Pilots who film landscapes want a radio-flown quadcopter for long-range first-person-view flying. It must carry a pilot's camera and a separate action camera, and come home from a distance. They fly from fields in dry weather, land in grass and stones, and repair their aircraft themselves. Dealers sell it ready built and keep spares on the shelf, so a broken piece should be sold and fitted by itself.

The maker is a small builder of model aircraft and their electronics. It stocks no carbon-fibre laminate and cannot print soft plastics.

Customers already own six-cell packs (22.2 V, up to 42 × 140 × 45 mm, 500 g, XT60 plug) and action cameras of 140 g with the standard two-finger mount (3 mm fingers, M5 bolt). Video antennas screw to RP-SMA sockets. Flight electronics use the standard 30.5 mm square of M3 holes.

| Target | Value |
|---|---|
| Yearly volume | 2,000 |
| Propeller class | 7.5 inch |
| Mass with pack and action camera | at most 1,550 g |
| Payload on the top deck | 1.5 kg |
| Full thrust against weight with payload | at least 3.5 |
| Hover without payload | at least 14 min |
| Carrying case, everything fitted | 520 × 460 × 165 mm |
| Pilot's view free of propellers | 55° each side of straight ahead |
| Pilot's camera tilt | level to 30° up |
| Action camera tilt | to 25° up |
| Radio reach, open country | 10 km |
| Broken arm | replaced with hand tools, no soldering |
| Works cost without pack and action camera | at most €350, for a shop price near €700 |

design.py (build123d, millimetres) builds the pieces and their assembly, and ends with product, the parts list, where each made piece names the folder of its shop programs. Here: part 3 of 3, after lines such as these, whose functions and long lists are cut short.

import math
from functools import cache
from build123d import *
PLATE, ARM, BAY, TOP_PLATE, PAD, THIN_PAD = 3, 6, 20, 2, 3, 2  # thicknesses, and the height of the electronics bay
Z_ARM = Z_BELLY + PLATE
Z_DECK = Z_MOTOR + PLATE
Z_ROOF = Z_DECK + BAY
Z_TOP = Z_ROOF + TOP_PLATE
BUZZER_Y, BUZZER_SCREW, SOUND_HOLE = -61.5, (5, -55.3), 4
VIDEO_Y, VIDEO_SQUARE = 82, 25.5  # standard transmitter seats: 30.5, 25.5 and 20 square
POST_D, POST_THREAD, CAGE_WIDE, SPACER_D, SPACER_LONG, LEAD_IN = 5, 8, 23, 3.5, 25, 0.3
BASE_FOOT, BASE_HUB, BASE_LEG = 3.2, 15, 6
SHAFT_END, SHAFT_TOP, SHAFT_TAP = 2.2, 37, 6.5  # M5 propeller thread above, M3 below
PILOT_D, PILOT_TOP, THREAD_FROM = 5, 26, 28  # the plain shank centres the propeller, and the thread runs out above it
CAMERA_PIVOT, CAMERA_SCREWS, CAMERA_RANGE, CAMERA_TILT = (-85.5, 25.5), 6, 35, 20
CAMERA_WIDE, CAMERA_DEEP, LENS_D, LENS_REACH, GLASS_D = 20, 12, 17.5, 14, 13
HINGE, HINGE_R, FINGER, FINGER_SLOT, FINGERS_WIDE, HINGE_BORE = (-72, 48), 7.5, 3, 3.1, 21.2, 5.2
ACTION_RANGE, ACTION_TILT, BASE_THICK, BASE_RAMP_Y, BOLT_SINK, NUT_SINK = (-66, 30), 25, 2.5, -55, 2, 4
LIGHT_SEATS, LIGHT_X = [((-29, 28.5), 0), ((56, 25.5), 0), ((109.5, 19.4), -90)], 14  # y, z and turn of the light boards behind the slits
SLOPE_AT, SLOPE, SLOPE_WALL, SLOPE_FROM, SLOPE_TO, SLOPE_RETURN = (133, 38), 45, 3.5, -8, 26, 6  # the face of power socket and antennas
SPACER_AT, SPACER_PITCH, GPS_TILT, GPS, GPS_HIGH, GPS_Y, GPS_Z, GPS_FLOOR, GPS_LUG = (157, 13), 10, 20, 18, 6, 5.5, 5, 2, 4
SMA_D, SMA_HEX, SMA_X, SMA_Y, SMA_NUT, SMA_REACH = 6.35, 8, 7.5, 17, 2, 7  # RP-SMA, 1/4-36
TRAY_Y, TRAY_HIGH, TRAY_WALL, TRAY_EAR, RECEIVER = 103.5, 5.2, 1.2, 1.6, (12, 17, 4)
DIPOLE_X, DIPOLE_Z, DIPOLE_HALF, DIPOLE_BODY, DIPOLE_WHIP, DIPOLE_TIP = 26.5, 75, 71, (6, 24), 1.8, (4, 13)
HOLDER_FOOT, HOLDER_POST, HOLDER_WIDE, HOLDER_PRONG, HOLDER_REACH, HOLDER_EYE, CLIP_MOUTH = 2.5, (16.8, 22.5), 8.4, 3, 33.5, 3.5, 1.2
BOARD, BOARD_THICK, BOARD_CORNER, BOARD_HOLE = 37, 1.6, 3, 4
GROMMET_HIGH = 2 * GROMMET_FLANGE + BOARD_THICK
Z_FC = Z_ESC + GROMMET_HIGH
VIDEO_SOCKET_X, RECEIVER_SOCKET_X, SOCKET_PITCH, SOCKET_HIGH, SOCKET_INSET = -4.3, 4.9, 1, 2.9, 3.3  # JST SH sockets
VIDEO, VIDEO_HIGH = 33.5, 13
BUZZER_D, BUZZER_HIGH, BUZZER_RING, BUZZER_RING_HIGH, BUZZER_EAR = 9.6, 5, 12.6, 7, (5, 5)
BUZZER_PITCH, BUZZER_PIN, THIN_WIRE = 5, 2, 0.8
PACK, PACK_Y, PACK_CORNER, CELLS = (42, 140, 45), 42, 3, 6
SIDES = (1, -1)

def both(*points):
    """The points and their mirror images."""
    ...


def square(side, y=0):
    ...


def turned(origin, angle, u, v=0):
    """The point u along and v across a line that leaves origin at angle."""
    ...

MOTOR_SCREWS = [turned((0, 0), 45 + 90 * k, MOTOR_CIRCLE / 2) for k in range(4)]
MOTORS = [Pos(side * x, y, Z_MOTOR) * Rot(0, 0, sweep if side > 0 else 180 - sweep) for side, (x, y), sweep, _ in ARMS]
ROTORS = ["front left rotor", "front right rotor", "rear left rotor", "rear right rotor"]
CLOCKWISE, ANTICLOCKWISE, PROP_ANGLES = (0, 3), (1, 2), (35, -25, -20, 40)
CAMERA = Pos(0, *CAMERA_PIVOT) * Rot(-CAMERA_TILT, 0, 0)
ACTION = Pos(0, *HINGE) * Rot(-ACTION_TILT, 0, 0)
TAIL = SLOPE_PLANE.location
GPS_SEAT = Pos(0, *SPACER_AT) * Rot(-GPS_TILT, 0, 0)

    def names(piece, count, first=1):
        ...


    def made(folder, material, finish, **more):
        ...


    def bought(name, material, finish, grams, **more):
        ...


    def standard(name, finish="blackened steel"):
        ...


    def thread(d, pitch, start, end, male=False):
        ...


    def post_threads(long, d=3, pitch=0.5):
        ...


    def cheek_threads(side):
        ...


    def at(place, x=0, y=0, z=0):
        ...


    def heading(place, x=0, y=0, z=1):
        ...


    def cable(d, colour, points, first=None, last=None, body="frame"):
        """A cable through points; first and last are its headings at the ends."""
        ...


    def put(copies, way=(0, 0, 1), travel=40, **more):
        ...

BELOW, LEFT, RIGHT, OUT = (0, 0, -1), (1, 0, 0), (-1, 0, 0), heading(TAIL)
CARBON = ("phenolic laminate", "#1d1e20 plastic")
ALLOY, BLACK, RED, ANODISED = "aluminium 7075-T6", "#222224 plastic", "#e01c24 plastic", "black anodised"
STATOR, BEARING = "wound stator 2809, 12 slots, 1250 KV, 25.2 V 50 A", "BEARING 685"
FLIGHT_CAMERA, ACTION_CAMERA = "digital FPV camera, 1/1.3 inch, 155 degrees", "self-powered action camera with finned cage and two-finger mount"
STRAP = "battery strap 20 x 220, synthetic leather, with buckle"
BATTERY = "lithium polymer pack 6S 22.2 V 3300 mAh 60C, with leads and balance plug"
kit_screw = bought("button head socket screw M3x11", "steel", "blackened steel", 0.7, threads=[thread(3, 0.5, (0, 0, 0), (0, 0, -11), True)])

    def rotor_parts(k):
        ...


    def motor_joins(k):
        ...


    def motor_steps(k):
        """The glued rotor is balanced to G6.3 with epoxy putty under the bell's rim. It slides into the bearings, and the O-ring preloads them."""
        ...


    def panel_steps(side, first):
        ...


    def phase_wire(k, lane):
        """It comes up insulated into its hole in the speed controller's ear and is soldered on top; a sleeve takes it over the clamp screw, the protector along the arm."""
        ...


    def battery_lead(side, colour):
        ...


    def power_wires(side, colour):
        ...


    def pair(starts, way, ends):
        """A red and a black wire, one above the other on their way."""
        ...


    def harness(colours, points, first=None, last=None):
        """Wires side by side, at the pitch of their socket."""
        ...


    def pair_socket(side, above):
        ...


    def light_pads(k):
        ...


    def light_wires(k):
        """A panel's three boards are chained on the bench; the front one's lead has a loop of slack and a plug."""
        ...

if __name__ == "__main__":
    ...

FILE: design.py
    Z_FC_TOP, Z_SOCKET, EDGE = Z_FC + BOARD_THICK, SOCKET_HIGH / 2, BOARD / 2 - 0.7
    SERIAL_LEAD = ["grey", "white", "red", "black"]
    VIDEO_TOP, VIDEO_REAR = Z_ARM + VIDEO_HIGH, VIDEO_Y + VIDEO / 2
    CAMERA_PARTS = ["Flight camera-1", "Flight camera lens-1"]
    ACTION_PARTS = ["Action camera-1", "Action camera fins-1", "Action camera lens-1"]
    THRUST, PAYLOAD = 29, 1.5  # newtons a rotor at full throttle, 20,500 rpm and 48 A; kilograms
    GUARDS = ["Guard-1", "Mirrored guard-1", "Mirrored guard-2", "Guard-2"]
    ARM_NAMES = names("Front arm", 2) + names("Rear arm", 2)

    product = {
        "name": "Long-range FPV quadcopter, 7.5 inch",
        "yearly": 2000,
        "balances": True,
        "pieces": {
            "Bottom plate": made("bottom_plate", *CARBON),
            "Counter plate": made("counter_plate", *CARBON),
            "Top plate": made("top_plate", *CARBON),
            "Front arm": made("front_arm", *CARBON),
            "Rear arm": made("rear_arm", ALLOY, ANODISED),  # ten times as stiff as the laminate: its blades pass close to the dipole
            "Standoff": made("standoff", ALLOY, ANODISED, threads=post_threads(BAY)),
            "Tail standoff": made("tail_standoff", ALLOY, ANODISED, threads=post_threads(Z_ROOF - Z_ARM)),
            "Cage bar": made("cage_bar", ALLOY, ANODISED, threads=post_threads(CAGE_WIDE)),
            "Tail spacer": made("tail_spacer", ALLOY, ANODISED, threads=post_threads(SPACER_LONG, 2, 0.4)),
            "Left cheek": made("left_cheek", ALLOY, ANODISED, threads=cheek_threads(1)),
            "Right cheek": made("right_cheek", ALLOY, ANODISED, threads=cheek_threads(-1)),
            "Motor base": made("motor_base", ALLOY, ANODISED, threads=[thread(3, 0.5, (x, y, 0), (x, y, BASE_FOOT)) for x, y in MOTOR_SCREWS]),
            "Motor bell": made("motor_bell", ALLOY, "#3a3a3d anodised"),
            "Flux ring": made("flux_ring", "mild steel S235", "zinc steel"),
            "Motor shaft": made("motor_shaft", "stainless steel 420", "stainless steel",  # hardened to 35 HRC
                                threads=[thread(PILOT_D, 0.8, (0, 0, SHAFT_TOP), (0, 0, THREAD_FROM), True), thread(3, 0.5, (0, 0, SHAFT_END), (0, 0, SHAFT_END + SHAFT_TAP))]),
            "CW propeller": made("cw_propeller", "PC", "#505054 plastic"),
            "CCW propeller": made("ccw_propeller", "PC", "#505054 plastic"),
            "Guard": made("guard", "TPU", RED),
            "Mirrored guard": made("mirrored_guard", "TPU", RED),
            "Wire protector": made("wire_protector", "PVC", "#2c2c2e plastic"),
            "Short wire protector": made("short_wire_protector", "PVC", "#2c2c2e plastic"),
            "Camera insert": made("camera_insert", "silicone", "black rubber"),
            "Action camera base": made("action_camera_base", "TPU", BLACK),
            "Left panel": made("left_panel", "ABS", "#2a2a2c plastic"),
            "Right panel": made("right_panel", "ABS", "#2a2a2c plastic"),
            "Plug cowl": made("plug_cowl", "ABS", "#2a2a2c plastic"),
            "Tail mount": made("tail_mount", "TPU", BLACK),
            "GPS holder": made("gps_holder", "TPU", BLACK),
            "Receiver tray": made("receiver_tray", "TPU", BLACK),
            "Buzzer holder": made("buzzer_holder", "TPU", BLACK),
            "Dipole holder": made("dipole_holder", "TPU", RED),
            "Light diffuser": made("light_diffuser", "TPU", "clear"),
            "Top pad": made("top_pad", "silicone", "black rubber"),
            "Belly pad": made("belly_pad", "silicone", "black rubber"),
            "Speed controller": made("speed_controller", "FR4", "black plastic"),
            "Flight controller": made("flight_controller", "FR4", "black plastic"),
            "Light board": made("light_board", "FR4", "black plastic"),
            "Stator core": bought(STATOR, "electrical steel", "steel", 16),
            "Stator winding": bought(STATOR, "copper", "copper", 11),
            "Magnet": bought("arc magnet N52H 10 x 5.5 x 1.2", "neodymium", "nickel", 0.49),
            "Bearing outer ring": standard(BEARING, "steel"),
            "Bearing inner ring": standard(BEARING, "steel"),
            "O-ring": standard("ORING 5x1", "black rubber"),
            "Shaft washer": standard("ISO7089 M3", "steel"),
            "Propeller nut": bought("flanged lock nut M5, DIN 6926", "steel", "blackened steel", 2, threads=[thread(5, 0.8, (0, 0, 0), (0, 0, 7.1))]),
            "Lead sleeve": bought("heat-shrink sleeve 6 x 8", "rubber", "black rubber", 0.1),
            "Grommet": bought("silicone stack grommet M3", "silicone", "#3a6fd0 rubber", 0.1),
            "Flight camera": bought(FLIGHT_CAMERA, "aluminium", BLACK, 9,
                                    threads=[thread(2, 0.4, (side * CAMERA_WIDE / 2, 0, z), (side * (CAMERA_WIDE / 2 - 3), 0, z)) for side in SIDES for z in (0, -CAMERA_SCREWS)]),
            "Flight camera lens": bought(FLIGHT_CAMERA, "glass", "#39424d plastic", 1),
            "Action camera": bought(ACTION_CAMERA, "PC", "#2b2b2d plastic", 118),
            "Action camera fins": bought(ACTION_CAMERA, "aluminium", "#d81e28 anodised", 20),
            "Action camera lens": bought(ACTION_CAMERA, "glass", "#1b1b1e plastic", 2),
            "Video transmitter": bought("digital video transmitter 5.8 GHz, 7.4 to 26.4 V, 33.5 x 33.5 x 13", "aluminium", "#55565a anodised", 22,
                                        threads=[thread(1.6, 0.35, (x, y, 0), (x, y, 8)) for x, y in square(VIDEO_SQUARE)]),
            "Video antenna": bought("5.8 GHz omni antenna, RP-SMA, 145 long", "PC", BLACK, 11, threads=[thread(SMA_D, 0.706, (0, 0, SMA_NUT + 0.5), (0, 0, SMA_REACH))]),
            "Antenna socket": bought("RP-SMA bulkhead jack with 80 mm pigtail", "brass", "gold", 2.5, threads=[thread(SMA_D, 0.706, (0, 0, -SLOPE_WALL), (0, 0, SMA_REACH), True)]),

            "Antenna nut": bought("SMA panel nut 1/4-36", "brass", "gold", 0.4, threads=[thread(SMA_D, 0.706, (0, 0, 0), (0, 0, SMA_NUT))]),
            "Receiver": bought("radio receiver 868/915 MHz, 5 V", "FR4", "#1f4f3a plastic", 1.5),
            "Dipole": bought("T dipole antenna 915 MHz", "PVC", BLACK, 3.5),
            "GPS module": bought("GPS module 18 x 18, 5 V", "ceramic", "#b9a48a plastic", 5),
            "Buzzer": bought("active buzzer 9.6 x 5, 5 V", "PBT", BLACK, 0.8),
            "Spark filter": bought("anti-spark filter module 25.2 V 60 A, 200 A in bursts, with 680 uF capacitor", "FR4", "#25303d plastic", 9),
            "Power socket": bought("XT60 panel plug, 60 A", "PA6", BLACK, 5),
            "Battery plug": bought("XT60 cable socket, 60 A", "PA6", BLACK, 4),
            "Balance lead": bought(BATTERY, "PA6", "white plastic", 0.7),
            "Battery": bought(BATTERY, "lithium polymer cells", "#d4d4d6 plastic", 500),
            "Strap": bought(STRAP, "leather", "#242426 leather", 7),
            "Buckle": bought(STRAP, "steel", "blackened steel", 1.6),
            "Press nut": standard("CLINCH M3", "zinc steel"),
            # all screws in metal threads without a lock nut take thread lock as they go in
            "Stack screw": standard("ISO7380 M3x30"),
            "Arm screw": standard("ISO7380 M3x14"),
            "Standoff screw": standard("ISO7380 M3x16"),
            "Tail screw": standard("ISO7380 M3x8"),
            "Top screw": standard("ISO7380 M3x6"),
            "Cheek screw": standard("ISO7380 M3x6"),
            "Motor screw": kit_screw,
            "Cage screw": kit_screw,
            "Shaft screw": standard("ISO7380 M3x5 with thread lock"),
            "Flanged screw": bought("flanged button head screw M3x8", "steel", "blackened steel", 0.7, threads=[thread(3, 0.5, (0, 0, 0), (0, 0, -8), True)]),
            "Hinge bolt": standard("ISO7380 M5x20", "stainless steel"),
            "Hinge nut": standard("ISO4032 M5"),
            "Stack nut": standard("ISO10511 M3", "zinc steel"),
            "Camera screw": standard("ISO4762 M2x6 with thread lock"),
            "Spacer screw": standard("ISO4762 M2x6"),
            "Transmitter screw": standard("ISO4762 M1.6x10"),
            "Tapping screw": standard("TAPPING 2.2x8"),
            "Cowl screw": standard("TAPPING 2.2x13"),
        },
        "bodies": {"frame": ["Bottom plate-1"], **{name: rotor_parts(k) for k, name in enumerate(ROTORS)},
                   "flight camera": CAMERA_PARTS + names("Camera screw", 4), "action camera": ACTION_PARTS},
        "joins": [
            *[[nut, "Counter plate-1", "press"] for nut in names("Press nut", 8)],  # their shanks are knurled and cut into the laminate
            *[join for k in range(4) for join in motor_joins(k)],
            # protectors and filter sit on double-sided tape, the pads on their own adhesive backing
            *[[f"Wire protector-{k + 1}", name, "glue"] for k, name in enumerate(ARM_NAMES)],
            *[[f"Short wire protector-{n}", f"Rear arm-{n}", "glue"] for n in (1, 2)],
            *[[board, "Left panel-1", "glue"] for board in names("Light board", 3)],
            *[[board, "Right panel-1", "glue"] for board in names("Light board", 3, 4)],
            ["Light board-7", "Light diffuser-1", "snap"], ["Light diffuser-1", "Bottom plate-1", "snap"],
            ["Hinge nut-1", "Action camera base-1", "press"], ["Buzzer-1", "Buzzer holder-1", "press"], ["GPS module-1", "GPS holder-1", "snap"],
            ["Spark filter-1", "Bottom plate-1", "glue"], ["Dipole-1", "Dipole holder-1", "snap"], ["Dipole-1", "Left panel-1", "snap"],
            ["Battery plug-1", "Power socket-1", "press"],  # held by its split spring pins, and pulled by hand
            ["Top pad-1", "Top plate-1", "glue"], ["Belly pad-1", "Bottom plate-1", "glue"],
            *[[name, "Battery-1", "tie"] for name in names("Strap", 2)],  # drawn tight through the buckle and shut by hook and loop
        ],
        "joints": [
            *[{"name": name, "type": "hinge", "on": "frame", "moves": name, "at": list(m.position), "axis": [0, 0, 1]} for name, m in zip(ROTORS, MOTORS)],
            {"name": "flight camera tilt", "type": "hinge", "on": "frame", "moves": "flight camera", "at": [0, *CAMERA_PIVOT], "axis": [-1, 0, 0],
             "range": [-CAMERA_TILT, CAMERA_RANGE - CAMERA_TILT], "holds_by": ["Camera insert-1", "Flight camera-1"]},
            {"name": "action camera tilt", "type": "hinge", "on": "frame", "moves": "action camera", "at": [0, *HINGE], "axis": [-1, 0, 0],
             "range": [end - ACTION_TILT for end in ACTION_RANGE], "holds_by": ["Action camera base-1", "Action camera fins-1"]},
        ],
        # 7.6 mN m per ampere: 25 A for minutes, 50 A peak; 27,750 rpm at 22.2 V without a propeller
        "drives": [{"joint": name, "by": [f"Stator core-{k + 1}", f"Flux ring-{k + 1}"], "rated": 0.19, "peak": 0.38, "speed": 27750 * 6} for k, name in enumerate(ROTORS)],
        "tools": [{"on": "Top plate-1", "at": [0, PACK_Y, Z_TOP], "payload_kg": PAYLOAD}],
        "carries": [{"on": ["Top pad-1"], "newtons": round(9.81 * PAYLOAD)}],
        # Pack, 22.2 V (25.2 full): 12 AWG leads, XT60, anti-spark filter, the speed controller's tab, where a clamp holds surges at 32.5 V; every part on it bears 36 V or more.
        # About 10.5 A in a hover. The rated torque is reached at two thirds of the pack's voltage, so four motors at 25 A draw 67 A. The speed controller measures
        # the pack's current by its shunts, and holds it to 60 A once it has been higher (192 A at most) for five seconds.
        # Each motor, 50 A peak: three half bridges of 40 V, 1 mOhm transistors (7.5 W in all at 4 x 25 A, hot), three 18 AWG wires along its arm. No brakes, no encoders.
        # 10 V and 3.3 V on the speed controller: its gate drivers and processors. Pack voltage, 1 A: eight-way harness to the flight controller.
        # 12 V, 1 A, from the flight controller: five wires to the video transmitter, which feeds the camera by its coax.
        # 5 V, 2 A, from the flight controller: receiver and GPS (a four-way lead each, on serial ports), buzzer, belly light and each panel's lights (a switched pair each).
        # USB feeds this 5 V by a diode for setting up; a second diode, ahead of the 5 V converter, keeps it off the pack's rail.
        # 3.3 V, 0.6 A: processor, gyro, barometer and log memory. The action camera runs on its own cell.
        # There is no stop button, fuse or cell protection board: the flight controller watches voltage and current, the radio disarms the motors,
        # the XT60 is pulled, and the charger guards the cells by the balance lead.
        # Harnesses and pairs end in keyed JST SH plugs and the coaxial leads in snap-on plugs; they are drawn as wires up to their sockets
        "cables": [
            *[phase_wire(k, lane) for k in range(4) for lane in (-1, 0, 1)],
            battery_lead(1, "red"), battery_lead(-1, "black"), *power_wires(1, "red"), *power_wires(-1, "black"),
            *harness(["black", "red", *["white"] * 6], [(0, *turned((-EDGE, Z_FC_TOP + Z_SOCKET - GROMMET_HIGH / 2), -90 - 45 * k, GROMMET_HIGH / 2)) for k in range(5)],
                     (0, -1, 0), (0, 1, 0)),
            cable(1.8, "black", [at(CAMERA, 0, CAMERA_DEEP / 2, -CAMERA_SCREWS / 2), (0, -68, 25), (0, -45, 29), (0, -20, 31.8), (0, 20, 31.8), (0, 45, 31.5),
                                 (7, 56, 30.5), (8.5, 64, 25), (9, 72, VIDEO_TOP + 0.9)], heading(CAMERA, 0, 1, 0), body="flight camera"),
            *harness(["black", "grey", "white", "black", "red"],
                     [(VIDEO_SOCKET_X + SOCKET_PITCH / 2, EDGE, Z_FC_TOP + Z_SOCKET), (-3.3, 39, 27), (-8, 58, 25), (-9, 70, VIDEO_TOP + THIN_WIRE / 2)], (0, 1, 0)),
            *harness(SERIAL_LEAD, [(RECEIVER_SOCKET_X, EDGE, Z_FC_TOP + Z_SOCKET), (3.5, 39, 27.5), (0.5, 56, 27.5), (0, 85, 32), (0, TRAY_Y - RECEIVER[1] / 2, 32.5)],
                     (0, 1, 0), (0, 1, 0)),
            *harness(SERIAL_LEAD[::-1], [(0, EDGE, Z_FC - Z_SOCKET), (0, 24, 25), (0, 39, 25.5), (0, 90, 25.5), (0, 104, 18.5), (0, 122, 14), (0, 146, 9),
                                         (0, 151.5, 12), (0, 154.3, 15), at(GPS_SEAT, 0, GPS_Y - 6, GPS_Z - 2.55), at(GPS_SEAT, 0, GPS_Y - 3, GPS_Z - THIN_WIRE / 2)], (0, 1, 0)),
            cable(1.2, "black", [(0, TRAY_Y + RECEIVER[1] / 2, 33), (0, 117, 33), (0, 120.7, 37), (4, 119, 50), (10, 118, DIPOLE_Z - 6), (HOLDER_POST[0], 118, DIPOLE_Z),
                                 (DIPOLE_X - DIPOLE_BODY[0] / 2, 118, DIPOLE_Z)], (0, 1, 0), (1, 0, 0)),
            *[cable(1.2, "black", [(side * SMA_X, VIDEO_REAR, Z_ARM + 8), (side * 6, 118, Z_ARM + 7), at(TAIL, side * SMA_X, SMA_Y, -SLOPE_WALL - 6)], (0, 1, 0), OUT) for side in SIDES],
            *pair(pair_socket(-1, False), [(-8.5, -23, 23.3), (-4, -35, 23.5), (-2.5, -52, 24.5)],
                  [(x, y, Z_DECK + BUZZER_HIGH + BUZZER_PIN + THIN_WIRE / 2) for x, y in both((BUZZER_PITCH / 2, BUZZER_Y))]),
            *[wire for k in range(2 * len(LIGHT_SEATS)) for wire in light_wires(k)],
            *pair(pair_socket(1, False), [(8.5, -23, 23.2), (6, -27.5, 20), (4.7, -25.3, 16.7), (4, -22, 15.2), (2.5, -21.3, 13), (1.5, -23, 11.2)], light_pads(-1)),
        ],
        "order": [
            {"put": ["Bottom plate-1"]},
            put("Light diffuser-1"), put("Light board-7"),
            *[put(name) for name in ARM_NAMES],
            {"group": "deck", "steps": [{"put": ["Counter plate-1"]}, put(names("Press nut", 8))]}, put("@deck"),
            put(names("Arm screw", 4) + names("Stack screw", 4), BELOW),
            put(names("Standoff", 4) + names("Tail standoff", 2)), put(names("Standoff screw", 4) + names("Tail screw", 2), BELOW),
            *[step for k in range(4) for step in motor_steps(k)],
            put(GUARDS, BELOW), *[put(f"@motor {n}") for n in range(1, 5)], put(names("Motor screw", 16), BELOW),
            {"group": "speed controller", "steps": [{"put": ["Speed controller-1"]}, put(names("Grommet", 4))]}, put("@speed controller"),
            {"group": "flight controller", "steps": [{"put": ["Flight controller-1"]}, put(names("Grommet", 4, 5))]}, put("@flight controller"),
            put(names("Stack nut", 4)),
            put(names("Lead sleeve", 8)),  # they come shrunk on the stators' wires
            put(names("Wire protector", 4) + names("Short wire protector", 2)),
            put(["Spark filter-1", "Video transmitter-1"]), put(names("Transmitter screw", 4), BELOW),
            put("Buzzer-1"), put("Buzzer holder-1"), put(names("Tapping screw", 2), BELOW),
            {"group": "cage", "steps": [{"put": ["Right cheek-1"]}, put("Camera insert-2", LEFT), put(CAMERA_PARTS, LEFT), put("Cage bar-1", LEFT),
                                        put("Camera insert-1", LEFT), put("Left cheek-1", LEFT),
                                        put(["Cage screw-1", "Camera screw-1", "Camera screw-3"], LEFT), put(["Cage screw-2", "Camera screw-2", "Camera screw-4"], RIGHT)]},
            put("@cage"), put(names("Cheek screw", 2), BELOW),
            {"group": "gps", "steps": [{"put": ["GPS holder-1"]}, put(names("Tail spacer", 2), LEFT), put("GPS module-1", heading(GPS_SEAT))]},
            {"group": "tail", "steps": [{"put": ["Tail mount-1"]}, put(names("Antenna socket", 2), heading(TAIL, 0, 0, -1)), put(names("Antenna nut", 2), OUT),
                                        put("Power socket-1", OUT), put("Plug cowl-1", OUT), put(names("Cowl screw", 2), OUT), put("@gps", (0, 1, 0)),
                                        put(["Spacer screw-1", "Spacer screw-3"], LEFT), put(["Spacer screw-2", "Spacer screw-4"], RIGHT)]},
            put("@tail"), put(names("Tapping screw", 2, 5), BELOW),
            panel_steps("Left", 1), panel_steps("Right", 4), put("@left side"), put("@right side"), put(names("Tapping screw", 2, 3), BELOW),
            put("Receiver tray-1"), put("Receiver-1"), put("Top plate-1"), put(["Action camera base-1", "Dipole holder-1"]),
            put(names("Top screw", 3) + names("Flanged screw", 5)), put("Dipole-1", (0, -1, 0), 20), put(names("Video antenna", 2), OUT),
            put("Top pad-1"), put("Belly pad-1", BELOW), put(["Battery-1", "Balance lead-1"], travel=60),
            {"put": names("Strap", 2), "in_place": "wound"}, put(names("Buckle", 2), LEFT),  # each buckle comes sewn into its strap
            put("Battery plug-1", OUT),
            put("Hinge nut-1", RIGHT), put(ACTION_PARTS, heading(ACTION)), put("Hinge bolt-1", LEFT),
            put(names("CW propeller", 2) + names("CCW propeller", 2)), put(names("Propeller nut", 4)),
        ],
        "show": [
            {"move": {"flight camera tilt": -CAMERA_TILT, "action camera tilt": -ACTION_TILT}, "seconds": 1},
            {"move": {"flight camera tilt": CAMERA_RANGE - CAMERA_TILT, "action camera tilt": 0}, "seconds": 1},
            {"light": True, "seconds": 0.5},
            {"move": {name: -2160 if k in CLOCKWISE else 2160 for k, name in enumerate(ROTORS)}, "seconds": 3.5, "steady": True},
        ],
        # 772 g without pack and action camera; the pack's 500 g, the action camera's 140 g and the thrust are estimates
        "spec": {"grams": 772 + 500 + 140, "volts": 22.2, "mates": [["Speed controller-1", "holes 30.5"]],
                 "loads": [{"on": f"Motor base-{k + 1}", "newtons": THRUST, "way": [0, 0, 1], "at": list(m.position)} for k, m in enumerate(MOTORS)]},
    }
